We sell our own toys online, by parcel, in Europe and North America. We want a toy knight robot with sword and shield for children of three and up; the usual complaints in this class are "arrived broken" and "stopped after a week".

1. 60,000 a year.
2. It walks on hard floors at 45 mm/s or more with fresh cells, swinging its arms at least 15 degrees each way.
3. Now and then it stops and spins its upper body right round within 1.5 s, endlessly over its life, then faces front and walks on. Battle sounds; lights in face and chest.
4. Sword and shield, up to 15 g each, go into either fist and come out by a child's hand.
5. A child can pose arms, wrists and head. Holding or forcing a moving part, even while it runs, must not break it.
6. Between 280 and 360 mm tall and at most 200 mm wide without weapons; at most 650 g with cells.
7. Ordinary household cells, two hours' play a set. Cells reachable only with a tool, and no loose fastener to lose.
8. It stands on a 10 degree slope, facing any way.
9. It meets the toy and electric-toy safety rules of both markets, and survives four drops from 0.9 m onto a hard floor.
10. It arrives built, except for weapons and cells.
11. It must read as blue and silver armour on a small screen.
12. Aim: 8 euros ex works, packed, without cells.

The maker will be a general toy factory with printing, electronics assembly, plastics moulding, wire and strip work, die casting, painting, sewing and a toolroom, and the usual component dealers nearby.

# The design

**What the brief works out to**

I choose 320 mm to the crest. The hips then sit 155 mm up and the ankles 20 mm, so a leg is 135 mm long. The hard demands are an endless waist, two acts (walking and spinning) at an 8 euro cost, and hands that grab the toy while it runs.

Load cases:
- Weight: 0.495 kg × 9.81 = 4.9 N.
- A weapon: 15 g at the grip, 65 mm from the shoulder.
- A child pulling a foot: I take 35 N fore and aft and 25 N sideways.
- A child twisting the chest: I take 1 N m.

**Two acts from one motor**

| Choice | Taken | Alternative | Why it loses |
|---|---|---|---|
| Walk and spin | One motor, reversed | Two motors | A second motor and driver, against the cost aim |
| | | A cam that shifts a gear | Teeth must find their mesh each time, and it adds pieces |
| Motor's place | Chest, with the cells | Pelvis | Its leads would wind up one turn per 9.5 s cycle, about 750 turns in two hours |
| Legs | Two parallel bars | One pivot | The sole would tilt 4.6 degrees and lift one end of its 54.5 mm wheelbase by 4.3 mm |
| Supply | Three AA | Two AA | 3 V gives two thirds of the speed, about 40 mm/s: too slow |
| | | Three AAA | About 0.6 Ah at this drain is little over an hour |

**A waist that never winds up**

The motor works between the chest and a 3 mm steel shaft that runs down through the waist. No wire crosses the joint.

- Forward, for 8 s: the chest swings back until a sprung pin meets the upright side of a notch in the fixed collar. The chest can go no further, so the shaft turns and drives the legs.
- Backward, for 1.5 s: a face ratchet locks the shaft to the collar, and the chest spins. The pin climbs the notch's other side, a 20 degree ramp.

The chest must reach its stop before the legs start. The ratchet's drag, about 14 mN m, therefore has to exceed the chest's friction.

The reduction is 8:32, three times 10:30, then 12:20, or 4 × 27 × 1.67 = 180. From 9,000 rpm that gives 50 rpm, or 300 degrees a second. The ratchet may take up to 45 degrees to catch, so a full turn takes at most (360 + 45) / 300 = 1.35 s. At 1.2 V a cell it takes 405 / 240 = 1.7 s, more than the motor's 1.5 s: a faster motor or a lower reduction must be worked out.

**Walking on a 1.6 mm crank**

A crown gear on the shaft turns a 4 mm crankshaft at 83 rpm. Two eccentrics, half a turn apart, work in forks 20.2 mm from the hip rod. Each foot strokes 2 × 135 × 1.6 / 20.2 = 21.4 mm, so the toy gains 42.9 mm a turn, or 59 mm/s.

The rear wheels roll forward only. Their 16 ratchet teeth allow up to π × 15 / 16 = 2.9 mm of rollback per step, which leaves 51 mm/s before any play in the joints.

**Arms that swing and can be posed**

A cross shaft carries two cranks of 4.1 mm throw in levers 12.1 mm from the shoulder: asin(4.1 / 12.1) = 19.8 degrees each way. Between lever and arm sits a sprung toothed disc. It should hold about 50 mN m against the 16 mN m that the arm asks. At the fist that is 0.05 / 0.065 = 0.8 N, easy for a child. Neck and wrists are trapped flanges held by squeezed O-rings.

**Where the torque goes**

| Axis | Needs | Gets |
|---|---|---|
| Waist | The chest's friction, which must stay under 14 mN m, plus the pin's climb up its ramp | 0.8 × 180 × 0.6 = 86 mN m |
| Hips | Enough to push the foot until its tyre slips, about 1 N | 86 × 12/20 = 52 mN m; over 1.6 mm, 32 N at the fork and 4.8 N at the foot, less the arms' share |
| Shoulders | Up to 16 × (4.1/8.0 + 4.1/16.2) = 12 mN m at the cross shaft | 0.8 × 36 × 3 = 86 mN m before losses |

A sprung face clutch in the train slips at about 30 mN m. The motor's rated torque brings at most 0.8 × 36 = 29 mN m there, so it carries normal running and gives way when the toy is held. The gap rests on a guessed friction, so the spring must be set by measured slip. Steel shafts run in greased moulded seats; these speeds need no ball bearings.

**Materials and moulds for 60,000 a year**

At this volume every plastic piece is injection moulded. The shells have draft, even walls near 1.6 mm, and bosses and bearing ribs moulded in.

| Pieces | Material | Process |
|---|---|---|
| Helmet, shoulder armour, forearms, shin guards, foot covers, shield | ABS, blue throughout | Moulded |
| Chest, pelvis, legs, fists, mask, crest, hilt, battery door | ABS | Moulded, painted silver |
| Gear case, upper arms, soles | ABS, black | Moulded |
| Blade, visor, windows, gems, jewel | PC, tinted | Moulded |
| Gears, levers, leg bars, collar, hubs, wheels | Acetal | Moulded |
| Waist and shoulder ratchets | PA6, which slides well on acetal | Moulded |
| Tyres, hoses | TPE | Moulded |
| Shafts, rods, axles, gear and ankle pins | Steel C10C, nickel | Cut from wire; headed, knurled or flatted as each needs |
| Contacts, pawls | Steel DC01, nickel | Blanked |
| Springs | Spring or stainless steel | Coiled |

Cost decides two things here. Blue is moulded in, so only the silver pieces go to paint. And pieces serve both sides where they can: four equal forearm halves, four equal wheels, two shoulder armour mouldings for four places, one shin guard, one guide bar.

The gears are module 0.5 up to the idler, and 0.75 after it, where the force is highest: 0.086 / 0.0075 = 11 N at the waist gear.

**Cells, board and wires**

Three AA cells lie across the back, behind a door with two hooks and one captive screw. The draw is 0.3 A for the motor, 0.15 A for the speaker and 0.02 A for the lamps. At about 1.5 Ah that is 1.5 / 0.47 = 3.2 hours.

One board carries the sound chip, motor bridge and fuse. Its four sockets are all different, so each plug fills only its own. Only the eye lamp's two leads cross a joint, the neck, which stops at 35 degrees each way.

Bought: 130-size motor, 27 mm speaker, slide switch, LEDs, connectors, O-rings, clips and 2.6 mm tapping screws.

**Building it from the feet up**

1. Bars and wheels go into each foot from below, and the sole closes them in. The leg shells close round the drive bar.
2. The legs stand on their feet, joined by the hip rods, and the crankshaft drops into their forks. The collar follows with its shaft, and the pelvis closes round all of it.
3. The closed gearbox sits on the collar. The chest back goes on, and the toy is laid down.
4. The arms hook onto their cranks, then hoses and head go in. The leads are plugged in and the chest front is screwed on.

For repair, four screws free the chest front, and its leads have a loop so that it can be held open.

**Check against the brief**

| Need | Verdict |
|---|---|
| 60,000 a year | Met: moulded, headed, blanked and coiled pieces |
| 45 mm/s | 51 to 59 mm/s by calculation; grip and play in the joints to be tested |
| Arm swing 15 degrees | Met: 19.8 |
| Full turn in 1.5 s, then face front | 1.35 s by calculation at 4.5 V, missed at 3.6 V; starting time and return to be tested |
| Sounds and lights | Met: a speaker, one lamp in the face, two in the chest |
| Weapons in either fist | Met: both have the same 8.2 mm socket; pull to be tested, mass to be checked against 15 g |
| Posing | Shoulders met, 50 mN m against 16; the hold of neck and wrists to be tested; with the shield on, the right arm cannot turn all round |
| No damage when held or forced | Not shown at the waist stop and legs; to be tested |
| 280 to 360 mm tall, 200 mm wide | Met: 320 and about 172 mm |
| 650 g | Estimated at 495 g; it may reach 565 g. To be weighed |
| Two hours' play | To be tested; 3.2 hours estimated |
| Tool for the cells, nothing loose | Met |
| 10 degree slope | Missed facing downhill, where it can roll away; facing uphill or across it stands by calculation, with 9 mm to spare if its centre of mass is over the hips; tipping to be tested all round |
| Safety rules, drops | To be tested |
| Arrives built | Met |
| Blue and silver | Met |
| 8 euros | Not costed: pieces, moulds and assembly must be priced; served by one motor, shared mouldings and blue without paint |

Weak spots; slope, waist stop and legs stay open:
- **Slope.** Facing uphill, a centre of mass 180 mm up moves back 180 × tan 10° = 32 mm, past the rear axle at 23.5 mm. The heel and its skid therefore reach 45 mm back: the toy leans 1 degree before the skid touches, and 180 × tan 11° = 35 mm leaves 10 mm to spare. A skid at 35.2 mm would touch only after 2 degrees, which makes 38 mm, and the toy would stand only with its centre of mass 3 mm ahead of the hips. Facing across, it leans 2.7 degrees from the tyres' edge at 28.5 mm to the sole's at 50 mm, and 180 × tan 12.7° = 41 mm leaves 9 mm. All this puts the centre of mass over the hips; how far the cells and arms posed backward shift it has to be worked out. Facing downhill, all its wheels are free to roll, so they do not hold it. The front wheels are the rear ones without a pawl. They have tyres, as bare acetal, with a friction of about 0.2, would barely grip a slope that asks tan 10° = 0.18. They still need a light brake. Together they must hold 0.565 × 9.81 × sin 10° = 0.96 N, or 0.48 N each, yet each must drag well under the 1 N or so at which the pushing foot's tyre slips. A brake that stays between the two as it wears has to be worked out; what it takes from speed and cell life is to be tested. The model doesn't have the brake yet.
- **Waist stop.** It has no release in one direction. A 1 N m twist puts 1 / 0.016 = 62 N on the pin. Pin, notch and tray must be worked out for that, or the stop given a release.
- **Legs.** They have no release either: 35 N at the foot is 35 × 135 / 20.2 = 234 N at the fork. Whether fork and bar bear that, and 25 N sideways, isn't shown; if they don't, they must be thickened.
- **Carpet.** The soles clear the floor by 1 mm and their skids by 0.4 mm, so the toy is for hard floors only.

design.py (build123d, millimetres) builds the pieces and their assembly, and ends with product, the parts list, where each made piece names the folder of its shop programs. Its other words: bodies: what moves as one, the first standing still; joins: how the copies of a body hold; joints: a tree, each at 0 in the pose drawn; stops: copies that meet at the end of a range; loops: pins that close a linkage; couples: gears, screws, belts and cables; followers: pushed along until they touch; rolls: how it runs on the floor; springs: their two ends; cables: drawn only; order: each copy with the way it comes from, and how far; show: about six seconds of the product at work; set: formed after fitting; along: threaded on before the wire is fixed; yearly: how many are made in a year; spec: the ratings, loads, sizes and flows of such a product; drives: what moves each axis; tools: tool points with their payload. Part 1 of 4:

FILE: design.py
"""Toy knight robot with sword and shield.

It faces -y, with its left at +x. Heights in the head, chest, pelvis, legs and feet are taken from the floor.
One motor in the chest swings the arms, and turns the waist shaft against the chest. Run forward, it swings the chest back to a stop
that holds it straight, and then the shaft works the legs. Run backward, a ratchet holds the shaft, and the chest spins round it.
"""

import math
from bisect import bisect
from functools import cache
from itertools import accumulate

from build123d import *


# ---- Pose, in degrees
WAIST_TURN = 14
CRANK_PHASE = 17
ARM_PHASE = 27
WRIST_ROLL = {1: 9, -1: 8}  # by side: 1 left, -1 right
RATCHET_PHASE, PAWL_ANGLE = 5, 22.5

# ---- Axes
WAIST_Z, NECK_Z, SHOULDER_Z, HIP_Z, ANKLE_Z = 186, 252, 236, 155, 20
ARM_X, LEG_X = 62, 24.5
UPPER_ARM, WRIST_REACH, GRIP_REACH = 31, 45, 57.5  # the elbows are fixed at a right angle
BAR_Y, GUIDE_RISE = 8, 5  # each leg hangs on two bars, before and behind the middle, the rear one higher
NECK_RANGE, WRIST_RANGE = 35, 25  # each way, by hand
SHIELD_RANGE = [-255, 66]  # the shoulders turn all round by hand, but for the shield

# ---- Mouldings and screws
WALL, RIB = 1.6, 1.4
DRAFT, SHELL_DRAFT = 1, 2
PLAY, GLUE = 0.2, 0.05
SCREW_D, SCREW_L, SCREW_PILOT, SCREW_CLEAR, SCREW_WELL = 2.6, 8, 2.1, 2.9, 5.4
BOSS_D, WELL_D, SCREW_SEAT, WASHER_T = 5.4, 8, 1.6, 0.8
LONG_SCREW_L, CAPTIVE_NECK, CAPTIVE_NECK_L = 10, 1.9, 2.2
NEST_H = 1.5  # a ring on each screw's post takes the other half's boss, and so lines up the seam
PIN_D, SHAFT_D, ROD_D, HIP_D, CLIP_SEAT = 2, 2.5, 3, 4, 3.2
LEAD_IN, UPSET_L, UPSET_H = 0.3, 0.7, 0.6  # on shaft ends; length and height of the collars that hubs stop on
RUN, PRESS, LAND = 0.15, 0.04, 2.8  # bores over and under their shafts, and how far they run without draft

# ---- Head
NECK_JOURNAL, NECK_FLANGE, NECK_FLANGE_Z, NECK_LUG, NECK_LUG_W = 28, 34, 246.9, 20, 8
NECK_CORD, WRIST_CORD, SQUEEZE = 2, 1.5, 0.25  # two ribs squeeze each friction ring
HEAD_SCREWS = [(0, 305), (0, 267)]
SKULL = [(15.5, 252.5), (15.5, 263, 3), (21, 271, 10), (22, 284, 40), (22, 306.5, 19.5), (9.5, 317, 19.5)]  # radius, height, blend
SKULL_TOP = 317.5
MASK_ROWS = [
    (256, 17.5, 22.5, 2.1), (264, 21, 25, 2.2), (271, 23.6, 26, 2.3), (285, 24, 25.6, 2.5),
    (297, 24.2, 26.4, 2.4), (306, 23.6, 26.4, 2.3), (316, 22.5, 25, 2.2),
]
MASK_EDGE = [(7.5, 257.5), (14, 263), (26, 271), (26, 307), (15, 308), (13, 310), (10.5, 314)]
MASK_SEAT = [(0, 250), (19.5, 250), (19.5, 262), (22.05, 272), (22.05, 320), (0, 320)]
MASK_BACK, MASK_PEG = 3.1, (18.3, 280)
FACE_OPENING = [(8.5, 271.5), (11, 273), (16.5, 275.5), (16.5, 285), (20.5, 287.5), (21, 299), (6.5, 299), (4, 295)]
CHEEK_BAR = [(16, 276), (19.8, 276), (19.8, 284.6), (16, 284.6)]
JAW_PLATES = [[(8.2, 259), (13.6, 263.4), (15.4, 273.6), (8, 270.8), (9.5, 268.2)], [(14.3, 263.9), (21.6, 269.2), (17.8, 274.2), (16.1, 273.7)]]
CHEEK = [(2, 276), (10.5, 274.5, 1), (15.6, 277, 1), (15.6, 288.6, 0.5), (9, 286.6, 6), (2, 290.5)]
EYE = [(4, 292.5, 0.5), (8, 289.5, 3), (14, 290.5, 2), (17, 295.5, 0.5), (8, 296, 2)]
LAMP_Z, LAMP_SEAT = 292.5, 13
STAR_Z, STAR_W, STAR_H, STAR_WAIST, STAR_SEAT = 304.8, 11.5, 7.2, (2.7, 2.3), 26.8
CREST_W, CREST_FOOT, CREST_TOP = 12, 309, 320
FIN_X, EAR_Z = 24.3, 285
FIN = [(-15, 311.5, 0.6), (-9, 312, 0.6), (-4.5, 306.5, 1), (6, 308.5, 1.5), (9.5, 296, 4), (10, 280, 6), (3, 271.5, 1.5), (-3, 271.5, 1), (-9, 284, 10)]

# ---- Chest
CHEST_FLOOR, CHEST_LEDGE = 187, 209
BELLY_ROWS = [(186, 30.5, 22, 22, 3.2), (196, 33.2, 23.2, 23, 3.2), (213, 36, 25.4, 24.5, 3.2)]
CHEST_ROWS = [
    (208, 39, 28, 27, 3.1), (214, 42.2, 29, 27.5, 3.1), (223, 44.7, 31, 28, 3.2), (234, 46, 32.8, 28, 3.4),
    (242, 45.7, 33.3, 28, 3.4), (247, 44.3, 30.3, 27, 3.4), (250.5, 41.5, 24.5, 24.5, 3.3), (253, 37.5, 19, 21.5, 3.2),
]
WINDOW = [(19.3, 240.3, 1.5), (36.5, 239.8, 1.5), (33, 226, 30), (25.5, 212.5, 3), (13, 212.5, 1.5)]
BROW = [(18.2, 241.4), (37.4, 241, 1), (35.4, 245.4, 1), (18.6, 245.6, 0.5)]  # over each window
WINDOW_LAMP = (24, 229, 24.5)  # across, height, forward
LION_Z, MANE_LOCKS, LION_EARS = 228, 18, [(9.4, 237.4), (-9.4, 237.4)]
LION_PANEL = [(11.2, 210), (17.6, 243.5), (15.5, 250.4)]
LOUVRE_X, LOUVRE_Z = [5.8 * (k - 2.5) for k in range(6)], (245.4, 251)
BELLY_PLATE = [(14, 188), (16.5, 193.5), (12, 200), (16, 209.6)]
BELLY_YOKE = [(5, 198), (8.8, 209.7), (6.6, 209.7), (3.6, 200)]
YOKE_RIB = [(1, 199.6), (1.8, 199.6), (2.9, 209.7), (2.1, 209.7)]
BELLY_RIB, BELLY_VENTS = [(18.5, 188.5), (20.3, 188.5), (22.8, 209.6), (21, 209.6)], (192.5, 195.7, 198.9)
NOZZLE, NOZZLE_AT = [(0, 0), (3.9, 0), (3.4, 13.5), (2.4, 15), (1.3, 15), (1.3, 13), (0, 13)], (23, NECK_Z + 1)  # before the tall hose
SOUND_HOLES = [(-4, 216), (0, 215), (4, 216)]
CHEST_SCREWS = [(33, 245.5), (-33, 245.5), (35.6, 214.2), (-35.6, 214.2)]
SHOULDER_SEAT = (42.8, 46.5)
HOSE_D, HOSE_FOOT = 3.4, 249.7
HOSES = {"tall": (21, 37, 257.5), "low": (-22, -34, 254)}  # the two legs, and where the arch springs
SPEAKER_D, SPEAKER_Z, SPEAKER_FACE = 27, 226, 26.4

# ---- Bay for three AA cells (IEC R6, 14.5 x 50.5 at most), door and switch
CELL_D, CELL_L, CELL_PITCH = 14.3, 50.3, 14.8
BAY_Z, BAY_HALF, BAY_HIGH, BAY_FLOOR, BACK_Y = 225.5, 28.2, 22.3, 18.8, 35.5
CELL_Y = BAY_FLOOR + 7.3
CONTACT_T, CONTACT_H, CONTACT_GAP, BAY_WALL = 0.5, 11.5, 2, 1.5  # a rib stands in the gap between two contacts
TAG_W, TAG_FOLD, TAG_AT, SOLDER_TAG_L = 3, 2.5, 2.6, 3.6
PACK = [(31.4, 200.4, 3), (31.4, 209.3, 0.5), (40.6, 209.3, 4.6), (40.6, 250.6, 6)]
DOOR_SCREW, DOOR_HOOKS, HOOK_X, HOOK_W = (32.2, BAY_Z + 4), (BAY_Z - 2, BAY_Z + 10), -33.8, 7.6
SWITCH_Z, SWITCH_Y, SWITCH_TRAVEL = 196, 21, 3

# ---- Waist collar
COLLAR_D, COLLAR_FLANGE, WAIST_RING_D = 30, 36, 47
COLLAR_TOP, COLLAR_RIM, CUP_Z = 192.3, 17.5, 190
DETENT_R, DETENT_D, DETENT_TIP, DETENT_L, DETENT_HEAD = 16, 3.6, 2.8, 10.4, 1.2
NOTCH_DEPTH, NOTCH_FLOOR, NOTCH_RAMP = 1.6, 1.6, 20  # the floor reaches so far from the middle to the foot of the ramp
SAW_TEETH, SAW_RADII, SAW_H, WAIST_DISC_T = 8, (3.8, 5.6), 0.8, 2

# ---- Pelvis
PELVIS_TOP = 185
PELVIS_ROWS = [
    (142, 37, 24, 24, 3), (152, 38, 25, 25, 3), (160, 38, 25.6, 25.5, 3), (170, 36, 26, 25.5, 2.9), (178, 33, 26, 25.5, 2.8), (186, 29, 25.5, 25, 2.7),
]
SKIRT_EDGE = [(7, 143.5), (9.5, 144), (33, 155), (41, 161)]
APRON = [(5.2, 142.5), (7.5, 154), (17.5, 172), (18.5, 184)]
APRON_PIPING = [((6.2, 143), (10, 156), 1.6), ((9.6, 155), (18.4, 172), 1.7)]  # from, to, width
BUCKLE = [(0, 25), (4.5, 25), (4.2, 28.4), (3.2, 28.4), (2.8, 27.9), (1.8, 28.7), (0.9, 28.7), (0.8, 27.7), (0, 27.7)]
BUCKLE_Z, BELT_LOOP, BELT_EYE = 179, [(6, 175), (9.6, 175), (12.4, 183), (7.6, 183)], (38.4, 174.5)
PELVIS_SCREWS = [(25, 177), (-25, 177), (0, 147.6)]
HIP_RIB = (9.2, 10.8)
CRANK_Z, CRANK_THROW, ECCENTRIC_D = 173.5, 1.6, 9
CRANK_PINION_X, ECCENTRIC_X, CRANK_FLAT = (-8.8, -4.6), HIP_RIB[1] + PLAY, 0.6

# ---- Legs; rows are height, front, back, inner side, outer side, fullness
LEG_ROWS = [
    (38, -19, 23, 6, 43, 3.2), (70, -19, 23, 6, 43, 3.2), (98, -19, 22, 6.5, 42.5, 3), (113, -18, 19.5, 7.5, 41.5, 2.8),
    (130, -20, 20, 7, 42, 2.8), (143, -19.5, 19.5, 7, 41.6, 2.8), (151, -16.5, 16, 7.5, 38.4, 2.6), (159, -11, 10.5, 9, 31, 2.4),
]
THIGH_CUT = [(0, 146), (10, 147.5), (24.5, 154.5), (31, 156), (48, 157)]
THIGH_SEAM_Z, KNEE = 131, (9, 100)
THIGH_PAD, THIGH_DIMPLE = (4.6, THIGH_SEAM_Z + 1.2, 144), (6.4, -20, 138.5)  # each starts with its reach from the seam
LEG_SCREWS = (55, 137)
BAR_X, BAR_T, BAR_W, BAR_HUB = 12.5, 4, 7, 7.4
# The drive bar about its hip rod: the web and the rib that pass round the leg's upper boss, and half the fork
BAR_WEB = [(-5.8, 2.6), (-3.2, -1), (0, -42), (3.5, -42), (9.6, -27), (9.6, 5)]
BAR_RIB = [(-1.2, -1), (6.4, -10.5, 3), (6.4, -25.5, 3), (-1.4, -42, 6), (-1.4, -92, 1), (1.4, -92, 1), (1.4, -42.6, 6), (9.2, -26.2, 6), (9.2, -9.6, 6), (1, 0.8)]
FORK = [(0, 6.5), (11, 7), (18.5, 10), (23.6, 7.6)]
BLOCK_PEGS = (127, 141)
BLOCK_BACK, BLOCK_FACE = 42.2, 47.6
GUARD_OUTLINE = [(22, 37, 1), (21.6, 102, 50), (14, 126, 22), (4.5, 135.5, 7)]
# Height, front, half width of the face, slope of the bevels
GUARD_ROWS = [
    (35, 37.5, 12.5, 1), (55, 35.6, 15, 1.2), (80, 35.4, 17, 1.5), (100, 38.6, 15.5, 1.6),
    (117, 43.4, 11.5, 1.4), (130, 45.5, 6.5, 1.1), (140, 45, 3, 0.9),
]
KNEE_BEVEL = (39, 0.6)  # how far forward the bevel round the knee's point begins, and its slope
GUARD_BACK = [(0, 30), (0, 98), (-8, 106), (-21, 117), (-31, 128), (-34, 145)]
GUARD_PEGS = (48, 108)
BADGE = [(0, 53), (6.8, 60), (6.8, 107, 6)]
GUARD_VENTS, KNEE_BOSS_Z = 11, 117

# ---- Feet
SOLE_Z, SOLE_TOP, FOOT_TOP = 1, 6, 35
FOOT_OUT, FOOT_LEAN = 51.5, 15  # the flat outer side at the sole, and its slope
FOOT_ROWS = [
    (6, 3.8, -53.5, 46.3), (11, 4, -53.2, 45.9), (16, 4.3, -50.2, 45.1), (21, 4.6, -44.6, 43.6),
    (26, 5, -38.3, 41.6), (31, 5.5, -31.5, 39.1), (36, 6.1, -24.5, 36.3),
]
INSTEP = [(13, -44.6, 0.6), (36, -44.6, 0.6), (33.5, -31, 0.6), (13.5, -31, 0.6)]
INSTEP_SIDE = [(34.5, -43.2, 0.6), (51, -33), (51, -10), (40, -10), (38, -28.6, 1), (33, -31.3, 0.6)]
INSTEP_HEM = [(-70, 20.5), (-23.5, 20.5), (-14.5, 33.8)]  # the side facet, seen from the side
BAR_SLOT = [(10.9, -13.2, 1), (22.1, -13.2, 1), (22.1, 14.5, 1), (10.9, 14.5, 1)]
STUD = (25.5, -39, 7.6, 33)  # place, diameter, top
WING = [(-25, 0, 1), (-21, 13, 14), (-7, 28.5, 3), (6, 28.5, 4), (17, 12, 10), (18, 0, 1)]
WHEEL_D, WHEEL_X, WHEEL_W, WHEEL_Y = 15, 14, 20, (-31, 23.5)
SKID = [(40.2, 1.1), (43.2, 0.4), (45, 0.4), (45.1, 2), (40.2, 2)]  # so far back that the toy stands facing up a slope
RATCHET_D, RATCHET_TEETH, PAWL_AT, PAWL_L, PAWL_T = 11, 16, (30, 15.5), 7, 0.8
PAWL_STOP = (26, 16.4)  # the lower front edge of the rib over the pawl
ANKLE_RIBS, FOOT_SCREWS = (10, 23), [(27, -18.5, 14), (32, 0, 20)]

# ---- Arms, about the shoulder
# Along the axis: bottom, top, half depth
PAULDRON_ROWS = [
    (-14.5, -21, 19.2, 18.5), (-7, -27, 19, 20), (3, -31, 18, 20.5), (11.5, -29, 14.6, 18),
    (18.2, -22, 8.6, 12.8), (21.6, -14.4, 2.6, 7), (23, -9, -2.4, 2.5),
]
PAULDRON_EDGE = [(-14.5, 2.5, 1), (-7.5, -8.4), (-5, -13, 3), (1.5, -13, 3), (4.5, -10), (12, -12.6), (28, -17)]
ROSETTE, FAN = (-2, -6.4), (-8, 8, 23, 38, 53, 68)
UPPER_ARM_SHAPE = [(1, 9.9), (10, 9.2, 4), (11.5, -11, 8), (14, -18, 8), (14, -34, 12), (6.5, -43.3, 6), (1, -43.8)]  # radius, height, blend
FOREARM_SHAPE = [(6, 14.1), (10.5, 14.4), (13.8, 19.5, 8), (13.6, 29, 30), (10.2, WRIST_REACH - 0.55), (4, WRIST_REACH - 0.05)]  # radius, reach, blend
WRIST_D, WRIST_FLANGE, WRIST_FLANGE_Y, WRIST_FLANGE_T = 9, 13, 3.3, 2
WRIST_LUG, WRIST_LUG_W = 8, 4.6
FINGER_PITCH, FIST_W, FIST_L, FIST_H = 5.4, 9.4, 23.4, 10.3
GRIP_D, GRIP_SEAT, GRIP_BLEND = 8, 10.4, 0.8
HUB_D, HUB_KEY, HUB_KEY_L = 9, 6.4, 3
HUB_SOCKET_FLOOR = ARM_X - SHOULDER_SEAT[1] - PLAY - HUB_KEY_L
ELBOW_D, ARM_SCREW, PAULDRON_PEG, PAULDRON_PEGS = 14, (0, -10.4), 3, (2.5, -4.5)

# ---- Sword, about the top of the fist, and shield, about its boss
GUARD_DISC_Z, GUARD_DISC_D, GEM_D, BLADE_ROOT, BLADE_L = 13, 23, 8, 24.4, 112
BLADE_W, BLADE_T, GEM_AT = 12.5, 4.4, (1, 3)
TANG_W, TANG_T = 10.6, 3.2
GRIP_L, BARB, BARB_R, GRIP_SLIT = 21.8, 0.6, 1.2, (-2.4, -1.6, 12.5)  # each grip ends in a spring finger; the slit's sides and length
SHIELD = [(13.8, -46, 1.5), (23.5, -13, 6), (23.5, 13, 6), (13.8, 46, 1.5)]
SHIELD_FIELD = [(6, 9.8, 1), (12, 15, 2), (16.2, 25, 2), (11.2, 42.6, 0.6)]
SHIELD_GAP, SHIELD_T, JEWEL_D, FIELD_T = 13.5, 3.6, 16.5, 0.3
FIST_TOP, HANDLE_Z, HANDLE_H, HANDLE_T = 10.95, 7.5, 5, 5
HANDLE_POCKETS = [(-0.4, 2.2, -18.4, -9.4), (-1.8, 1.8, -8, -3), (-1.8, 1.8, -1.6, 5.4), (-12, -3.2, 3.5, 5.5)]

# ---- Gear train. Module 0.5: 8:32 and three times 10:30 to the idler. Module 0.75: 12:20 to the waist shaft, 20:12 on to the crank
MODULE, WAIST_MODULE, SHIFT, BACKLASH, CENTRE_PLAY = 0.5, 0.75, 0.25, 0.05, 0.05
WHEEL_ADDENDUM, DEDENDUM = 1.15, 1.3  # long teeth keep every contact ratio over 1.1 with all play taken up
MOTOR_TEETH, FIRST_TEETH, PINION_TEETH, WHEEL_TEETH, WAIST_PINION_TEETH, WAIST_TEETH = 8, 32, 10, 30, 12, 20
TRAIN_ANGLES = (0, 37, -86, -143, -168)  # from the waist axis by idler, clutch, second and first gear to the motor
FACE, CLUTCH_FACE, IDLER_FACE, IDLER_WEB, WAIST_FACE = 2, 1.6, 3.9, 1.8, 4.4
TRAY_Z, SHELF_Z, DECK_Z, ROOF_Z = 192.5, 205, 214.6, 244
WAIST_SHAFT_Z, WAIST_STEM_Z, WAIST_SPRING_Z, WAIST_GEAR_Z = 178, 191, 199, 200.8
GEAR_PIN_Z, PIN_BOSS_Z, IDLER_Z, LONG_PINION_Z, CLUTCH_Z = TRAY_Z + RIB, 196.6, 201.4, 200.8, 207.3
SECOND_Z, FIRST_Z, ARM_PINION_Z, MOTOR_Z = 209.7, 212, 213.6, 216.1
GATE_X, GATE_SINK = 4.6, 0.5  # gates on faces that run close to others are sunk
ARM_SHAFT_Z, ARM_THROW, ARM_FLAT, ARM_WEB_GAP = 225.5, 4.1, 0.4, 0.5
TRAY_WELL = [(-11.2, -11.5, 8), (15, -15, 4), (26.6, -7.5, 4), (26.6, 12.6, 5), (-11.2, 12.6, 8)]
TRAY_RIM = [(-13, -17.5, 5), (20, -21.2, 8), (31, -11, 9), (31, 16.2, 9.5), (-13, 16.2, 3)]
CAP = [
    (-29, -2, 1.8), (-9.6, -2, 0.5), (-9.6, -19.5, 1.8), (15.5, -19.5, 1.8), (15.5, -8, 0.5),
    (29, -8, 1.8), (29, 16.6, 1.8), (-2, 16.6, 1.8), (-2, 10.4, 0.5), (-29, 10.4, 1.8),
]
DECK = [(-29, -18, 4), (-9.6, -19.8), (20, -21.2, 8), (31, -11, 9), (31, 16.6, 3), (-18.5, 16.6, 2), (-18.5, 10.4, 0.5), (-29, 10.4, 1.8)]
CASE_SCREWS = [(-14.5, 13.4), (24.8, -15)]
LEVER_X, LEVER_T, DETENT_TEETH, DETENT_RADII, DETENT_H = 37.8, 2.4, 12, (3.7, 5.5), 0.5
CLUTCH_RAMP, SHOULDER_RAMP = 45, 30  # degrees; the shoulder's is flatter, as its disc also rubs on the hub's flats
BOARD_AT, BOARD_SIZE, BOARD_T, BOARD_HOLE = (-21.5, -12.5, 219.5), (22, 19), 1, (-7, 5.5)
BOARD_POSTS = [(9.6, 8), (9.6, -2.6), (-3.6, -4.6)]
LEAD_D = 0.9  # 28 AWG
JST = {"PH": (2, 1.95, 1.7, 2.8, 6, 8), "ZH": (1.5, 1.5, 1.3, 2.2, 4.5, 5.6)}  # pitch; beyond the end pins, behind and before them; height bare and plugged
SOCKETS = {"Supply": ("PH", 2, (-7, -5)), "Head": ("ZH", 2, (7.4, 5.2)), "Drive": ("ZH", 3, (7.4, -5.6)), "Chest": ("ZH", 6, (0.5, 0))}  # no two are alike
WIRE_FORKS = {1: (-11, 243.6, 24.6), -1: (-21, 204.5, 13)}  # in the chest's front and back: across, height, and their tips from the seam
MOTOR_L, ARM_CRANK_X, HIP_HUB_END = 25, 29.2, 21
HUB_STEM, HUB_FLATS, HUB_END, HUB_FLANGE, RATCHET_T = 6.6, 5.2, 32, 41, 1.2
RATCHET_X = LEVER_X - DETENT_H - RATCHET_T
TYRE_BORE, TYRE_W = 10.6, 9
TYRE_Z, RATCHET_Z, RATCHET_W = (WHEEL_W - TYRE_W) / 2, (WHEEL_W + TYRE_W) / 2 + RIB, 3.5
WAIST_DISC_Z = CUP_Z + SAW_H + WAIST_DISC_T
DETENT_LIFT = (DETENT_R * math.sin(math.radians(WAIST_TURN)) + DETENT_TIP / 2 - NOTCH_FLOOR) * math.tan(math.radians(NOTCH_RAMP))  # on the ramp
DETENT_Z = COLLAR_TOP - NOTCH_DEPTH + DETENT_LIFT
DETENT_TOP = DETENT_Z + DETENT_L + DETENT_HEAD
SPRINGS = {  # outside, wire, working coils, fitted and free length
    "clutch": (3.5, 0.45, 4, ARM_PINION_Z - CLUTCH_Z - CLUTCH_FACE, 6.2),
    "waist": (8.2, 0.6, 2, WAIST_SPRING_Z - WAIST_DISC_Z, 9.4),
    "detent": (4.6, 0.35, 9, DECK_Z - DETENT_TOP, 14.5),
    "shoulder": (8.2, 0.6, 2, RATCHET_X - HUB_END, 9.4),
    "cell": (5.4, 0.5, 3.5, 2 * (BAY_HALF - CONTACT_T) - CELL_L, 9),
}


# ======== Sketching and lofting
TOP, FRONT, SIDE = Plane.XY, Plane.XZ, Plane.YZ  # heights on FRONT run forward, toward -y
UPRIGHT = Plane((0, 0, 0), (0, 0, 1), (0, 1, 0))  # lofts that rise along z and part at y = 0
CUT, KEEP = Mode.SUBTRACT, Mode.INTERSECT
BOTH = (1, -1)
SEAM = 37  # degrees: revolved faces start away from the partings


def tan(degrees):
    return math.tan(math.radians(degrees))


def polar(r, degrees, about=(0, 0)):
    return about[0] + r * math.cos(math.radians(degrees)), about[1] + r * math.sin(math.radians(degrees))


def flip(points, side=-1):
    return [(side * p[0], *p[1:]) for p in points]


def whole(half):
    """A symmetric outline from its half at +x."""
    return half + flip([p for p in reversed(half) if p[0]])


def rect(u0, u1, v0, v1, r=0):
    return [(u0, v0, r), (u1, v0, r), (u1, v1, r), (u0, v1, r)]


def strip(p, q, w, r=0, w_end=None):
    """The outline of a bar from p to q."""
    across = math.degrees(math.atan2(q[1] - p[1], q[0] - p[0])) + 90
    return [(*polar(half, across, end), r) for end, half in ((p, -w / 2), (q, -(w_end or w) / 2), (q, (w_end or w) / 2), (p, w / 2))]


def outline(points, inset=0.0, height=0.0):
    """A closed wire through corners (u, v, radius), drawn in by inset."""
    def around(items):
        return zip(items[-1:] + items[:-1], items, items[1:] + items[:1])

    given = [Vector(p[0], p[1], height) for p in points]
    hand = math.copysign(1, sum(a.cross(b).Z for a, b, _ in around(given)))
    ways = [((b - a).normalized(), (c - b).normalized()) for a, b, c in around(given)]
    corners = [b + Vector(0, 0, hand).cross(u + v) * (inset / (1 + u.dot(v))) for b, (u, v) in zip(given, ways)]
    stops = []
    for (a, b, c), (u, v), point in zip(around(corners), ways, points):
        turn = math.atan2(u.cross(v).Z, u.dot(v))
        if len(point) > 2 and point[2]:
            r = max(point[2] - inset * hand * math.copysign(1, turn), 0.2)
            run = min(r * math.tan(abs(turn) / 2), 0.49 * (b - a).length, 0.49 * (c - b).length)
            stops.append((b - u * run, b + (v - u).normalized() * (run * math.tan(abs(turn) / 4)), b + v * run))
        else:
            stops.append((b,))
    edges = []
    for _, stop, following in around(stops):
        edges += [Edge.make_three_point_arc(*stop)] if len(stop) > 1 else []
        edges.append(Edge.make_line(stop[-1], following[0]))
    return Wire(edges)


def prism(plane, points, h0, h1, draft=DRAFT, inset=0.0):
    """An outline extruded from height h0, where it has its size, to h1, with draft."""
    if not draft:
        return Solid.extrude(plane * Face(outline(points, inset, h0)), plane.z_dir * (h1 - h0))
    return terrace(plane, points, [(h0, inset), (h1, inset + abs(h1 - h0) * tan(draft))])


def terrace(plane, points, levels):
    """An outline lofted through levels (height, inset)."""
    return Solid.make_loft([plane * outline(points, inset, h) for h, inset in levels], ruled=True)


def mound(plane, points, h0, h1, h2, top=0.4):
    """A facet of relief: drafted from h0 to its shoulder at h1, and bevelled to a smaller top at h2."""
    u, v = (sum(p[k] for p in points) / len(points) for k in (0, 1))
    shrunk = lambda f: [(u + (p[0] - u) * f, v + (p[1] - v) * f, *(r * f for r in p[2:])) for p in points]
    return Solid.make_loft([plane * outline(shrunk(f), 0, h) for h, f in ((h0, 1), (h1, 0.94), (h2, top))], ruled=True)


def turned(plane, profile, at=(0, 0), start=SEAM, angle=360):
    """A profile (radius, height, blend) revolved about the plane's normal."""
    section = Rot(0, 0, start) * (Plane.XZ * Face(outline(profile)))
    return plane * (Pos(*at) * Solid.revolve(section, angle, Axis.Z))


def half_turned(plane, profile, start, wall=0.0):
    """Half of a closed vessel whose profile runs from one end of its axis to the other. With wall: the room in it, which reaches past the parting."""
    shape = Plane.XZ * Face(outline([(-9, profile[0][1]), *profile, (-9, profile[-1][1])], wall))
    over = 4 * bool(wall)
    return plane * Solid.revolve(Rot(0, 0, start - over) * shape.split(SIDE, Keep.TOP), 180 + 2 * over, Axis.Z)


def peg(plane, at, d, h0, h1, draft=0.0):
    """A round peg or hole, d across at h1 and wider by its draft toward h0."""
    return turned(plane, [(0, h0), (d / 2 + abs(h1 - h0) * tan(draft), h0), (d / 2, h1), (0, h1)], at)


def plug(plane, at, d, h0, h1):
    """A hole's core in a parting; its ends are cones, so that the mould shuts on a slope."""
    rise = math.copysign(d / 2 * tan(5), h1 - h0)
    return turned(plane, [(0, h0 - rise), (d / 2, h0), (d / 2, h1), (0, h1 + rise)], at)


def dowel(plane, at, d, h0, h1):
    """A peg to be cemented, from its root at h0, with a lead-in at its tip."""
    return turned(plane, [(0, h0), (d / 2 + abs(h1 - h0) * tan(0.6), h0), (d / 2, h1 + math.copysign(0.4, h0 - h1)), (d / 2 - 0.3, h1), (0, h1)], at)


def button(plane, at, d, h0, h1, h2):
    """A drafted peg up to h1, domed to h2."""
    r, rise = d / 2, h2 - h1
    sphere = (r * r + rise * rise) / (2 * abs(rise))
    crown = (r / 2, 0, h2 - math.copysign(sphere - math.sqrt(sphere**2 - r * r / 4), rise))
    corners = [(0, 0, h2), (0, 0, h0), (r + abs(h1 - h0) * tan(SHELL_DRAFT), 0, h0), (r, 0, h1)]
    section = Wire([*Wire.make_polygon(corners, close=False).edges(), Edge.make_three_point_arc(corners[-1], crown, corners[0])])
    return plane * (Pos(*at) * Rot(0, 0, SEAM) * Solid.revolve(Face(section), 360, Axis.Z))


def block(x0, x1, y0, y1, z0, z1):
    return Solid.make_box(abs(x1 - x0), abs(y1 - y0), abs(z1 - z0), Plane((min(x0, x1), min(y0, y1), min(z0, z1))))


def between(z0, z1, draft=DRAFT):
    """All that lies between two heights, drafted forward and back from y = 0."""
    fall = 60 * tan(draft)
    return prism(SIDE, [(0, z0), (60, z0 + fall), (60, z1 - fall), (0, z1), (-60, z1 - fall), (-60, z0 + fall)], -70, 70, 0)


def one(*solids):
    return solids[0].fuse(*solids[1:]) if len(solids) > 1 else solids[0]


def common(a, b):
    """The solids that two shapes share."""
    shared = a & b
    return [s for shape in (shared if isinstance(shared, list) else [shared]) for s in shape.solids()]


def section(x, y0, y1, z0, z1, n, mid, slope, side):
    """Half an outline across X: y0 to y1 wide at the parting, mid, and reaching z1 or z0. n: 2 an ellipse, 3 full."""
    y, half, high = (y0 + y1) / 2, (y1 - y0) / 2, (z1 if side > 0 else z0) - mid
    lean = min(slope * abs(high), 0.6 * half)
    turns = [k * math.pi / 200 for k in range(201)]
    rise = [abs(math.sin(t)) ** (2 / n) if 0 < k < 200 else 0 for k, t in enumerate(turns)]
    fine = [(x, y + (half - lean * r) * math.copysign(abs(math.cos(t)) ** (2 / n), math.cos(t)), mid + high * r) for t, r in zip(turns, rise)]
    run = [0, *accumulate(math.dist(a, b) for a, b in zip(fine, fine[1:]))]
    spots = [(bisect(run, s := run[-1] * k / 12) - 1, s) for k in range(1, 12)]
    points = [fine[0], *(Vector(fine[i]) + (Vector(fine[i + 1]) - Vector(fine[i])) * ((s - run[i]) / (run[i + 1] - run[i])) for i, s in spots), fine[-1]]
    ways = [Vector(0, -lean, way * high).normalized() * (run[-1] / 12) for way in BOTH]
    return Wire([Edge.make_spline([Vector(p) for p in points], ways, parameters=list(range(13)), scale=False), Edge.make_line((x, y0, mid), (x, y1, mid))])


def even(rows, count=14):
    """Rows at even steps, on curves that pass through the given ones and never overshoot them."""
    steps = [math.hypot(b[0] - a[0], max(abs(v - u) for u, v in zip(a[1:], b[1:]))) for a, b in zip(rows, rows[1:])]
    rates = [[(v - u) / h for u, v in zip(a, b)] for a, b, h in zip(rows, rows[1:], steps)]
    slopes = [rates[0], *([2 * p * q / (p + q) if p * q > 0 else 0 for p, q in zip(a, b)] for a, b in zip(rates, rates[1:])), rates[-1]]
    out = []
    for i in range(count):
        s, k = i * sum(steps) / (count - 1), 0
        while k < len(steps) - 1 and s > steps[k]:
            s, k = s - steps[k], k + 1
        t, h = s / steps[k], steps[k]
        out.append([
            (1 + 2 * t) * (1 - t) ** 2 * a + t * (1 - t) ** 2 * h * p + t * t * (3 - 2 * t) * b + t * t * (t - 1) * h * q
            for a, b, p, q in zip(rows[k], rows[k + 1], slopes[k], slopes[k + 1])
        ])
    return out


def half_body(rows, side, at, wall=0.0, mid=0.0):
    """Half of a smooth solid along X through rows (x, y0, y1, z0, z1, n).

    With wall: the room inside (or, below 0, a skin outside), which reaches 1 past the parting.
    """
    if wall:
        near = [(rows[max(k - 1, 0)], rows[min(k + 1, len(rows) - 1)]) for k in range(len(rows))]
        rows = [
            (r[0], *(r[i] + wall * min(math.hypot(1, (b[i] - a[i]) / (b[0] - a[0])), 2.2) * (1 if i % 2 else -1) for i in range(1, 5)), r[5])
            for r, (a, b) in zip(rows, near)
        ]
    return Solid.make_loft([at * section(*r, mid - side * bool(wall), tan(SHELL_DRAFT), side) for r in even(rows)])


def trunk(rows, side, wall=0.0):
    """The front (1) or back (-1) of a body that is symmetric about x = 0."""
    return half_body([(z, -w, w, -front, back, n) for z, w, front, back, n in rows], -side, UPRIGHT, wall)


def raised(skin, shapes):
    """Relief: shapes, trimmed by a skin that lies over the wall."""
    return [s for shape in shapes for s in common(shape, skin)]


def screw_boss(plane, at, h0, h1):
    """A boss from inside the wall, h0, to its face, h1."""
    return peg(plane, at, BOSS_D, h0, h1, 0.5)


def nest(plane, at, face, way):
    """The ring on a screw's post, with a lead-in for the other half's boss."""
    r, top = (BOSS_D + RUN) / 2, face + way * NEST_H
    return turned(plane, [(r, face), (WELL_D / 2 - 0.05, face), (WELL_D / 2 - 0.1, top), (r + LEAD_IN, top), (r, top - way * LEAD_IN)], at)


def pilot(plane, at, h0, h1):
    """The cored hole for a tapping screw, from its mouth at h0."""
    r = SCREW_PILOT / 2 + 0.05
    return turned(plane, [(0, h0), (r, h0), (r - abs(h1 - h0) * tan(0.5), h1), (0, h1)], at)


def waisted(plane, at, d, middle, reach=12):
    """A long bore from two pins that meet at middle: straight there, and drafted beyond."""
    half = [(0, reach), (d / 2 + (reach - LAND) * tan(0.6), reach), (d / 2, LAND)]
    return turned(plane, [(r, middle + h) for r, h in half] + [(r, middle - h) for r, h in reversed(half)], at)


def screw_well(plane, at, h0, h1):
    """The well for a screw's head, from outside at h0, and the hole through its seat to h1."""
    way = math.copysign(1, h1 - h0)
    seat = h1 - way * SCREW_SEAT
    return turned(plane, [
        (0, h0),
        (SCREW_WELL / 2 + abs(seat - h0) * tan(0.5), h0),
        (SCREW_WELL / 2, seat),
        (SCREW_CLEAR / 2, seat),
        (SCREW_CLEAR / 2, h1 + way * 0.01),
        (0, h1 + way * 0.01),
    ], at)


def mirrored(part):
    with BuildPart() as other:
        add(part)
        mirror(about=SIDE, mode=Mode.REPLACE)
    return other.part


# ======== Head
def skull(side, wall=0.0):
    """The front (1) or back (-1) of the head and neck; with wall, the room in it."""
    r, low, high = NECK_JOURNAL / 2, NECK_FLANGE_Z, NECK_FLANGE_Z + WALL
    neck = [(r - WALL / 2, low), (NECK_FLANGE / 2, low + 0.3), (NECK_FLANGE / 2, high - 0.15), (r, high + 0.07)] if wall <= 0 else [(r, low - 4)]
    return half_turned(TOP, [*neck, (r, SKULL[0][1] - 0.15), *SKULL, (1, SKULL_TOP)], 90 + 90 * side, wall)


def make_head_front():
    room = skull(1, WALL)
    with BuildPart() as head:
        add(skull(1))
        # Meets the stops in the chest
        add(prism(FRONT, rect(-NECK_LUG_W / 2, NECK_LUG_W / 2, NECK_FLANGE_Z + 0.25, NECK_FLANGE_Z + WALL - 0.1), NECK_FLANGE / 2 - 2, NECK_LUG, 0.6))
        # Nose, and the planes of the cheeks
        add(Solid.make_loft([
            TOP * outline(whole([(w, -15), (w * 0.85, -21), (tip, -front)]), 0, z)
            for z, w, tip, front in ((272.5, 5.5, 3.2, 24), (277, 7.2, 2.8, 27.4), (294.4, 3.2, 1.6, 23))
        ], ruled=True))
        add(raised(skull(1, -0.5), [prism(FRONT, flip(CHEEK, s), 12, 24, 0) for s in BOTH]))
        add([room, prism(FRONT, whole([(3.2, 275), (1.2, 286)]), 18, 23.4)], mode=CUT)
        add(raised(skull(1, WALL / 2), [screw_boss(FRONT, at, 24, 0) for at in HEAD_SCREWS]))
        add([pilot(FRONT, at, -1, 15) for at in HEAD_SCREWS], mode=CUT)
        add([prism(FRONT, flip(EYE, s), 8, 30, 0) for s in BOTH], mode=CUT)
        add([peg(FRONT, (s * MASK_PEG[0], MASK_PEG[1]), 2.6, 5, 30) for s in BOTH], mode=CUT)  # for the mask's pegs
        add(ear_holes(), mode=CUT)
    return head.part


def ear_holes():
    return [block(s * 12, s * 30, -3, 3, EAR_Z - 3, EAR_Z + 3) for s in BOTH]


def make_head_back():
    with BuildPart() as head:
        add(skull(-1))
        add(skull(-1, WALL), mode=CUT)
        add(raised(skull(-1, WALL / 2), [peg(FRONT, at, WELL_D, -24, 0, 0.5) for at in HEAD_SCREWS]))
        add([nest(FRONT, at, 0, 1) for at in HEAD_SCREWS])
        add([screw_well(FRONT, at, -26, 0) for at in HEAD_SCREWS], mode=CUT)
        add(ear_holes(), mode=CUT)
    return head.part


def make_eye_visor():
    """A tinted band behind the eyes, with a socket for the lamp."""
    inside = 22 - WALL - GLUE
    with BuildPart() as visor:
        add(turned(TOP, rect(inside - 1.3, inside, 288, 297), start=205, angle=130))
        add(peg(FRONT, (0, LAMP_Z), 5.6, inside - 0.8, LAMP_SEAT, 1))
        add(peg(FRONT, (0, LAMP_Z), 3.1, LAMP_SEAT - 1, LAMP_SEAT + 4.6), mode=CUT)
    return visor.part


@cache
def mask_skin(wall=0.0):
    return trunk([(z, w, front, front, n) for z, w, front, n in MASK_ROWS], 1, wall)


def make_mask():
    """Brow band, cheek guards and jaw in one frame."""
    grille = whole([(7, 258), (8.6, 268), (7, 271)])
    with BuildPart() as mask:
        add(mask_skin())
        add(raised(mask_skin(-0.7), [
            prism(FRONT, whole([(5, 295.6), (7, 299.6), (26, 299.6), (26, 302.5), (9, 302)]), 3, 32, 0.6),
            prism(FRONT, grille, 15, 32),
            *(prism(FRONT, flip(plate, s), 6, 32, 0.6) for plate in JAW_PLATES for s in BOTH),
        ]))
        add(raised(mask_skin(-1.3), [prism(FRONT, flip(CHEEK_BAR, s), 12, 32, 0.6) for s in BOTH]))
        add(prism(FRONT, whole([(0, STAR_Z - STAR_H - 0.4), (STAR_W - 1, STAR_Z), (0, STAR_Z + STAR_H)]), 22, STAR_SEAT - GLUE))
        add(prism(FRONT, whole(MASK_EDGE), MASK_BACK, 32, 0.6, -0.2), mode=KEEP)
        add([prism(FRONT, whole(FACE_OPENING), -1, 32, -0.7, 0.25), turned(TOP, MASK_SEAT, start=170, angle=200)], mode=CUT)
        # Grille and mouth
        add([
            s.cut(mask_skin(0.4))
            for s in [prism(FRONT, strip((x * 0.8, 264.6 - abs(x) * 0.25), (x * 1.1, 269.8), 1), 20, 32, 0) for x in range(-6, 7, 2)]
        ], mode=CUT)
        add(prism(FRONT, whole([(5.4, 259), (5.2, 260.4), (2.5, 262.6, 3)]), 15, 32, -0.7), mode=CUT)
        add(block(-13, 13, -STAR_SEAT + GLUE, -32, STAR_Z - STAR_H - 1, STAR_Z + STAR_H + 1), mode=CUT)
        add(peg(FRONT, (0, STAR_Z), 2.55, 32, 20, 0.6), mode=CUT)
        add([dowel(FRONT, (s * MASK_PEG[0], MASK_PEG[1]), 2.4, 14.2, 8) for s in BOTH])
    return mask.part


def make_brow_star():
    points = whole([(0, -STAR_H - 0.5, 0.5), (STAR_WAIST[0], -STAR_WAIST[1]), (STAR_W + 1.2, 0, 0.5), STAR_WAIST, (0, STAR_H + 0.5, 0.5)])
    with BuildPart() as star:
        add(mound(FRONT, points, 0, 1, 3.2, 0.08))
        add(dowel(FRONT, (0, 0), 2.5, 0.5, -2.5))
    return star.part


def make_crest():
    with BuildPart() as crest:
        add(prism(SIDE, [
            (-21.3, CREST_FOOT), (-21.3, 312.6, 6), (-11, CREST_TOP - 0.6, 14), (6, CREST_TOP + 0.3, 14), (15.5, 315, 2), (15.5, CREST_FOOT),
        ], -CREST_W, CREST_W, 0))
        add(prism(TOP, rect(-CREST_W / 2, CREST_W / 2, -21, 15, 0.8), CREST_FOOT - 1, 322, SHELL_DRAFT), mode=KEEP)
        add([skull(s, -GLUE) for s in BOTH], mode=CUT)
    return crest.part


def make_left_ear_fin():
    with BuildPart() as fin:
        add(terrace(SIDE, FIN, [(FIN_X, 0), (FIN_X + 3, 0.15), (FIN_X + 3.9, 0.9)]))
        add(turned(SIDE, [(0, FIN_X + 1), (8.6, FIN_X + 1), (8.2, FIN_X + 4.6), (6, FIN_X + 6.2, 1), (0, FIN_X + 6.5)], (0.5, EAR_Z)))
        add(mound(SIDE, [(0.5, 291, 1), (7, 291, 1), (5, 307, 1), (0.5, 306, 1)], FIN_X + 1, FIN_X + 4.5, FIN_X + 5.3, 0.7))
        # Cored out from inside, round a square peg
        add([prism(SIDE, FIN, FIN_X - 1, FIN_X + 2.2, inset=WALL), peg(SIDE, (0.5, EAR_Z), 11, FIN_X, FIN_X + 4.5, 8)], mode=CUT)
        add(prism(SIDE, rect(-2.95, 2.95, EAR_Z - 2.95, EAR_Z + 2.95, 0.4), 19.5, FIN_X + 5, -0.5))
        add(prism(SIDE, rect(-1.6, 1.6, EAR_Z - 1.6, EAR_Z + 1.6, 0.4), 19, FIN_X + 4.5), mode=CUT)
    return fin.part


def make_right_ear_fin():
    return mirrored(make_left_ear_fin())


# ======== Chest
@cache
def chest_skin(side, wall=0.0):
    return trunk(CHEST_ROWS, side, wall)


@cache
def belly_skin(side, wall=0.0):
    return trunk(BELLY_ROWS, side, wall)


@cache
def torso(side, wall=0.0):
    """The front (1) or back (-1) of chest and belly; with wall, the room in it."""
    parts = common(
        chest_skin(side, wall),
        between(CHEST_LEDGE + wall, NECK_Z + 0.3 - wall, 0.6),
    ) + common(belly_skin(side, wall), between(CHEST_FLOOR + wall, CHEST_LEDGE + 3, 0.6))
    if side < 0:
        parts.append(prism(FRONT, whole(PACK), -4 + wall, wall - BACK_Y, DRAFT, wall))
    return one(*parts)


def chest_fittings(side):
    """The blocks that the hoses start from; shoulder bearings, ribs on the floor and a fork for the leads."""
    inner, outer = SHOULDER_SEAT
    ring = [(0, inner + 0.5), (7.5, inner + 0.5), (7.5, outer - 0.25), (HUB_D / 2, outer), (0, outer)]
    seats = [turned(SIDE, [(r, s * x) for r, x in ring], (0, SHOULDER_Z), start=90 * side, angle=180) for s in BOTH]
    seats += raised(torso(side, WALL / 2), [
        prism(FRONT, rect(s * inner, s * outer, SHOULDER_Z - 7.6, SHOULDER_Z + 7.6), 0, side * 22, -0.5) for s in BOTH
    ])
    rib_x = COLLAR_FLANGE / 2 + 0.8
    ribs = raised(torso(side, WALL / 2), [
        prism(FRONT, rect(s * rib_x, s * (rib_x + RIB), CHEST_FLOOR + 0.5, TRAY_Z - 0.5), 0, side * 24, -0.5) for s in BOTH
    ])
    u, v, tip = WIRE_FORKS[side]
    prongs = [prism(FRONT, rect(u - 1, u + 1, v + s * 0.6, v + s * 1.7), side * tip, side * (36 if side > 0 else BAY_FLOOR), -0.5) for s in BOTH]
    ribs += raised(torso(side, WALL / 2), prongs)
    blocks = [
        mound(FRONT, rect(x - 3.5, x + 3.5, NECK_Z - 1.2, min(spring, NECK_Z + 3.6), 0.8), 0, side * 6, side * 8, 0.7)
        for x, _, spring in HOSES.values()
    ]
    return seats + ribs + blocks


def chest_openings():
    holes = [plug(TOP, (0, 0), NECK_JOURNAL + 2 * PLAY, NECK_Z - 3, NECK_Z + 1), plug(TOP, (0, 0), COLLAR_D + 2 * PLAY, CHEST_FLOOR - 1, CHEST_FLOOR + 3)]
    holes += [plug(SIDE, (0, SHOULDER_Z), HUB_D + PLAY, s * 42, s * 48) for s in BOTH]
    return holes + [peg(TOP, (x, 0), HOSE_D - 0.7, NECK_Z - 2.4, NECK_Z + 5) for hose in HOSES.values() for x in hose[:2]]


def chest_front_at(z):
    """How far forward the chest's middle stands at a height."""
    return 28.2 + (z - 210) * 0.18


def lion_mane():
    centre, locks = (0, LION_Z), []
    for k in range(MANE_LOCKS):
        angle = 90 + k * 360 / MANE_LOCKS
        across, up = polar(1, angle)
        reach, droop = 14.4 + 2.6 * up * up - 1.2 * max(-up, 0) * abs(across), -9 * across
        base = chest_front_at(polar(11, angle, centre)[1])
        corners = ((5.5, -droop, 0.5), (reach - 3.6, -13, 5), (reach + 0.6, droop, 0.9), (reach - 3.6, 13, 5))
        leaf = [(*polar(r, angle + turn, centre), blend) for r, turn, blend in corners]
        locks.append(mound(FRONT, leaf, base - 2.2, base + 1.1 + 0.3 * (k % 2), base + 2.9, 0.35))
    return locks


def lion_face():
    dome, chin = button(FRONT, (0, LION_Z + 0.5), 18.6, 28, 34, 37.4), button(FRONT, (0, 220.6), 6, 28.5, 35.6, 37.2)
    bridge = mound(FRONT, whole([(2.8, 227, 0.8), (1.7, 235, 0.8)]), 35, 38.4, 39.6, 0.6)
    nose = mound(FRONT, whole([(0, 225.2, 0.6), (3.2, 228.6, 0.6)]), 36, 40, 40.8, 0.6)
    tuft = ((1, 0, 0.3), (4.6, -17, 3), (8, 0, 0.5), (4.6, 17, 3))
    forelock = [mound(FRONT, [(*polar(r, a + turn, (0, 234)), blend) for r, turn, blend in tuft], 33, 36.6, 38, 0.3) for a in (52, 90, 128)]
    muzzle = [button(FRONT, (s * 2.7, 225.4), 6.2, 34, 38.2, 39.6) for s in BOTH]
    ears = [button(FRONT, at, 5.4, 31.5, 36, 36.6) for at in LION_EARS]
    brows = [mound(FRONT, strip((s * 1.2, 232.4), (s * 8.2, 234.8), 2.4, 1), 33, 37.4, 38.4, 0.6) for s in BOTH]
    return [dome, chin, bridge, nose, *forelock, *muzzle, *ears, *brows]


def lion_hollows():
    eyes = [prism(FRONT, strip((s * 3.2, 230.6), (s * 6.8, 231.8), 1.5, 0.7), 35.6, 43, -2) for s in BOTH]
    ears = [peg(FRONT, at, 2.6, 40, 35.4, 2) for at in LION_EARS]
    mouth = prism(FRONT, rect(-3.2, 3.2, 221.3, 223.2, 0.8), 35.2, 43, -2)
    return [*eyes, *ears, mouth]


def speaker_seat():
    """Two arcs of a stepped ring behind the lion."""
    r, lip = SPEAKER_D / 2, SPEAKER_FACE - 1.5
    section = [(r - 1, SPEAKER_FACE), (r + 0.1, SPEAKER_FACE), (r + 0.1, lip), (r + 1.1, lip), (r + 1.3, 35), (r - 1.2, 35)]
    return common(turned(FRONT, section, (0, SPEAKER_Z)), prism(FRONT, rect(-11, 11, 200, 250), 20, 40, -DRAFT))


def make_chest_front():
    stop, rib_end = polar(NECK_LUG_W / 2, NECK_RANGE, polar(NECK_LUG, 90 - NECK_RANGE))[0] + 0.02, NECK_FLANGE / 2 - 0.2
    pad_z = NECK_FLANGE_Z + WALL + NECK_CORD * (1 - SQUEEZE)
    louvres = [strip((x * 1.12, LOUVRE_Z[0]), (x, LOUVRE_Z[1]), 1.7) for x in LOUVRE_X]
    vents = [strip((s * 25, z), (s * 31, z + 2), 1.6, 0.7) for s in BOTH for z in BELLY_VENTS]
    with BuildPart() as chest:
        add(torso(1))
        add(raised(chest_skin(1, -0.6), [prism(FRONT, whole(LION_PANEL), 18, 38)]))
        add(raised(chest_skin(1, -1.7), [prism(FRONT, louvre, 18, 38) for louvre in louvres]))
        add(raised(chest_skin(1, -1.2), [prism(FRONT, flip(BROW, s), 18, 38) for s in BOTH]))
        add(raised(belly_skin(1, -0.9), [prism(FRONT, whole(BELLY_PLATE), 18, 30), *(prism(FRONT, flip(BELLY_RIB, s), 16, 30) for s in BOTH)]))
        add(raised(belly_skin(1, -1.7), [prism(FRONT, BELLY_YOKE + flip(BELLY_YOKE[::-1]), 20, 30, 0)]))
        add(raised(belly_skin(1, -1.3), [prism(FRONT, flip(YOKE_RIB, s), 20, 30, 0) for s in BOTH]))
        add(raised(belly_skin(1, -1.1), [prism(FRONT, vent, 6, 30) for vent in vents]))
        add(lion_mane())
        add(lion_face())
        add(lion_hollows(), mode=CUT)
        add(turned(FRONT, NOZZLE, NOZZLE_AT))
        # Hollowed, behind the lion too
        add([torso(1, WALL), button(FRONT, (0, LION_Z + 0.5), 15, 26, 31.8, 34.4), button(FRONT, (0, 227), 5.4, 30, 36.2, 37.2)], mode=CUT)
        add(chest_fittings(1))
        # The ribs on the neck's friction ring, its stops and the screw bosses
        add(raised(torso(1, WALL / 2), [prism(FRONT, rect(s * (NECK_JOURNAL / 2 + 0.4), s * (rib_end + 0.3), pad_z, NECK_Z), 0, 36, -0.5) for s in BOTH]))
        add(raised(torso(1, WALL / 2), [prism(FRONT, rect(s * stop, s * rib_end, NECK_FLANGE_Z, NECK_Z), 12.5, 36, -0.5) for s in BOTH]))
        add(raised(torso(1, WALL / 2), [*speaker_seat(), *(screw_boss(FRONT, at, 36, boss_face(at)) for at in CHEST_SCREWS)]))
        add([pilot(FRONT, at, -1, 16) for at in CHEST_SCREWS], mode=CUT)
        add([prism(FRONT, flip(WINDOW, s), 17, 40, 0) for s in BOTH], mode=CUT)
        add([peg(FRONT, at, 2, 40, 26.6, 0.6) for at in SOUND_HOLES], mode=CUT)
        add(chest_openings(), mode=CUT)
    return chest.part


def boss_face(at):
    """The lower bosses stand back, and clamp the gear case's ears between them."""
    return WALL / 2 if at[1] < SHOULDER_Z else 0

def cell_rows():
    """Height of each cell, and the side that its plus points to."""
    return [(BAY_Z + k * CELL_PITCH, -1 if k else 1) for k in (-1, 0, 1)]


def contact_places():
    """Side, middle height and number of cells of each contact."""
    return [(-1, BAY_Z + CELL_PITCH, 1), (1, BAY_Z + CELL_PITCH / 2, 2), (-1, BAY_Z - CELL_PITCH / 2, 2), (1, BAY_Z - CELL_PITCH, 1)]


def contact_tags(cells):
    """Where a contact's locking tags and its solder tag lie along it."""
    return ([-TAG_AT], [TAG_AT]) if cells == 1 else ([-CELL_PITCH / 2, CELL_PITCH / 2], [])


def bay(wall=0.0):
    return prism(FRONT, rect(-BAY_HALF, BAY_HALF, BAY_Z - BAY_HIGH, BAY_Z + BAY_HIGH, 0.6), wall - BAY_FLOOR, -BACK_Y - 1, -0.5, -wall)


def back_openings():
    """Slots for the door's hooks, the contacts' tags and the switch's knob, and the hole for the door's screw."""
    holes = [prism(FRONT, rect(HOOK_X - 0.1, HOOK_X + 3.5, z - HOOK_W / 2 - PLAY, z + HOOK_W / 2 + PLAY), 3 - BACK_Y, -BACK_Y - 1, 0) for z in DOOR_HOOKS]
    holes += [
        block(s * (BAY_HALF - 1.05), s * BAY_HALF, BAY_FLOOR - 2, BAY_FLOOR + 0.5, z - s * u - TAG_W / 2 - 0.1, z - s * u + TAG_W / 2 + 0.1)
        for s, z, cells in contact_places() for tags in contact_tags(cells) for u in tags
    ]
    door_screw_hole = [pilot(FRONT, DOOR_SCREW, -BACK_Y - 1, 8.2 - BACK_Y), peg(FRONT, DOOR_SCREW, 4.8, -BACK_Y - 1, 0.7 - BACK_Y)]
    return holes + [prism(FRONT, rect(-3.4, 3.4, SWITCH_Z - 1.8, SWITCH_Z + 1.8), -SWITCH_Y + 0.01, -26, 0), *door_screw_hole]


def make_chest_back():
    """With the bay for the cells."""
    with BuildPart() as chest:
        add(torso(-1))
        add(torso(-1, WALL), mode=CUT)
        add(chest_fittings(-1))
        inner = [
            bay(BAY_WALL),
            screw_boss(FRONT, DOOR_SCREW, -BACK_Y, 9.5 - BACK_Y),
            *(peg(FRONT, at, WELL_D, -BACK_Y, -boss_face(at), 0.5) for at in CHEST_SCREWS),
        ]
        inner += [prism(FRONT, rect(x - 3.6, x + 3.6, z, NECK_Z), -12, -BACK_Y, -0.5) for x, z in CHEST_SCREWS[:2]]
        inner.append(prism(FRONT, rect(-7.5, 7.5, CHEST_FLOOR + 1, SWITCH_Z + 4.4), -SWITCH_Y + 2.5, -26, -1))
        add(raised(torso(-1, WALL / 2), inner))
        add([nest(FRONT, at, 0, 1) for at in CHEST_SCREWS[:2]])
        add([bay(), block(-6.1, 6.1, SWITCH_Y - 5, SWITCH_Y, SWITCH_Z - 3.1, SWITCH_Z + 3.1)], mode=CUT)
        # Ribs between the cells, the posts that the contacts slide behind, and the ribs that part the contacts
        add([prism(FRONT, rect(-17, 17, z - 0.7, z + 0.7), 0.5 - BAY_FLOOR, -BAY_FLOOR - 3.4) for z in (BAY_Z - CELL_PITCH / 2, BAY_Z + CELL_PITCH / 2)])
        add([
            block(s * (BAY_HALF - CONTACT_T - 0.3), s * (BAY_HALF - 2), BAY_FLOOR - 0.5, BAY_FLOOR + 2.2, z + way * 5.2, z + way * 6.8)
            for s in BOTH for z, _ in cell_rows() for way in BOTH
        ])
        half = CONTACT_GAP / 2 - PLAY
        add([
            prism(FRONT, rect(s * (BAY_HALF - 1.3), s * (BAY_HALF + 0.8), z - half, z + half), 0.5 - BAY_FLOOR, -BAY_FLOOR - CONTACT_H - 1.5, 0.6)
            for s in BOTH for z in [BAY_Z - s * CELL_PITCH / 2]
        ])
        add([screw_well(FRONT, at, -BACK_Y - 1, -boss_face(at)) for at in CHEST_SCREWS] + back_openings(), mode=CUT)
        add(chest_openings(), mode=CUT)
    return chest.part


def make_battery_door():
    """Two hooks at one end and a screw at the other."""
    x, z = DOOR_SCREW
    edge, low, high = BAY_HALF + 1.8, BAY_Z - BAY_HIGH - 1.5, BAY_Z + BAY_HIGH + 1.5
    plate = [
        (-edge, low, 2), (edge, low, 2), (edge, z - 7, 1), (x + 4.6, z - 4.6, 2),
        (x + 4.6, z + 4.6, 2), (edge, z + 7, 1), (edge, high, 2), (-edge, high, 2),
    ]
    plate += [(-edge, DOOR_HOOKS[1] + 7, 1), (HOOK_X, DOOR_HOOKS[1] + 5, 0.8), (HOOK_X, DOOR_HOOKS[0] - 5, 0.8), (-edge, DOOR_HOOKS[0] - 7, 1)]
    toe = BACK_Y - WALL - PLAY
    hook = [(HOOK_X, BACK_Y), (HOOK_X + WALL, BACK_Y), (HOOK_X + WALL, toe - WALL), (HOOK_X - 1.5, toe - WALL), (HOOK_X - 1.5, toe), (HOOK_X, toe)]
    with BuildPart() as door:
        add(terrace(FRONT, plate, [(-BACK_Y, 0), (-BACK_Y - 1, 0.02), (-BACK_Y - WALL, 0.5)]))
        add([prism(FRONT, rect(-20, 20, cell_z - 0.6, cell_z + 0.6), -BACK_Y - 0.5, -CELL_Y - CELL_D / 2 - PLAY) for cell_z, _ in cell_rows()])
        add([prism(FRONT, rect(-9, 9, BAY_Z + k * 3 - 0.7, BAY_Z + k * 3 + 0.7, 0.6), -BACK_Y - 1, -BACK_Y - WALL - 0.5) for k in range(-2, 3)])
        add([prism(TOP, hook, level - HOOK_W / 2, level + HOOK_W / 2, 0) for level in DOOR_HOOKS])
        add(peg(FRONT, DOOR_SCREW, WELL_D - 0.4, -BACK_Y - 0.5, -BACK_Y - WALL - 2.3, DRAFT))  # round the screw's head
        add([
            peg(FRONT, DOOR_SCREW, SCREW_CLEAR, -BACK_Y + 1, -BACK_Y - 3),
            peg(FRONT, DOOR_SCREW, SCREW_WELL, -BACK_Y - 5, -BACK_Y - WALL, DRAFT),
        ], mode=CUT)
    return door.part


def make_left_chest_window():
    x, z, lamp = WINDOW_LAMP
    with BuildPart() as window:
        # Flange
        add(raised(chest_skin(1, WALL + 0.15), [prism(FRONT, [
            (19, 241.5, 1), (31, 241.3, 1), (35.5, 230, 1), (29.5, 218, 1), (15.4, 216, 1), (14.8, 226, 1),
        ], 14, 40, 0.6, -0.1)]))
        add(raised(chest_skin(1, -0.8), [prism(FRONT, WINDOW, 14, 40, 0.6, 0.05)]))
        add([chest_skin(1, WALL + 1.4), *raised(chest_skin(1, 0.9), [prism(FRONT, WINDOW, 12, 40, 0.6, 1.6)])], mode=CUT)
        add(raised(chest_skin(1, 0.3), [peg(FRONT, (x, z), 5.6, 36, lamp, 1)]))  # socket for the lamp
        add(peg(FRONT, (x, z), 3.05, lamp - 1, lamp + 4.5, 0.6), mode=CUT)
    return window.part


def make_right_chest_window():
    return mirrored(make_left_chest_window())
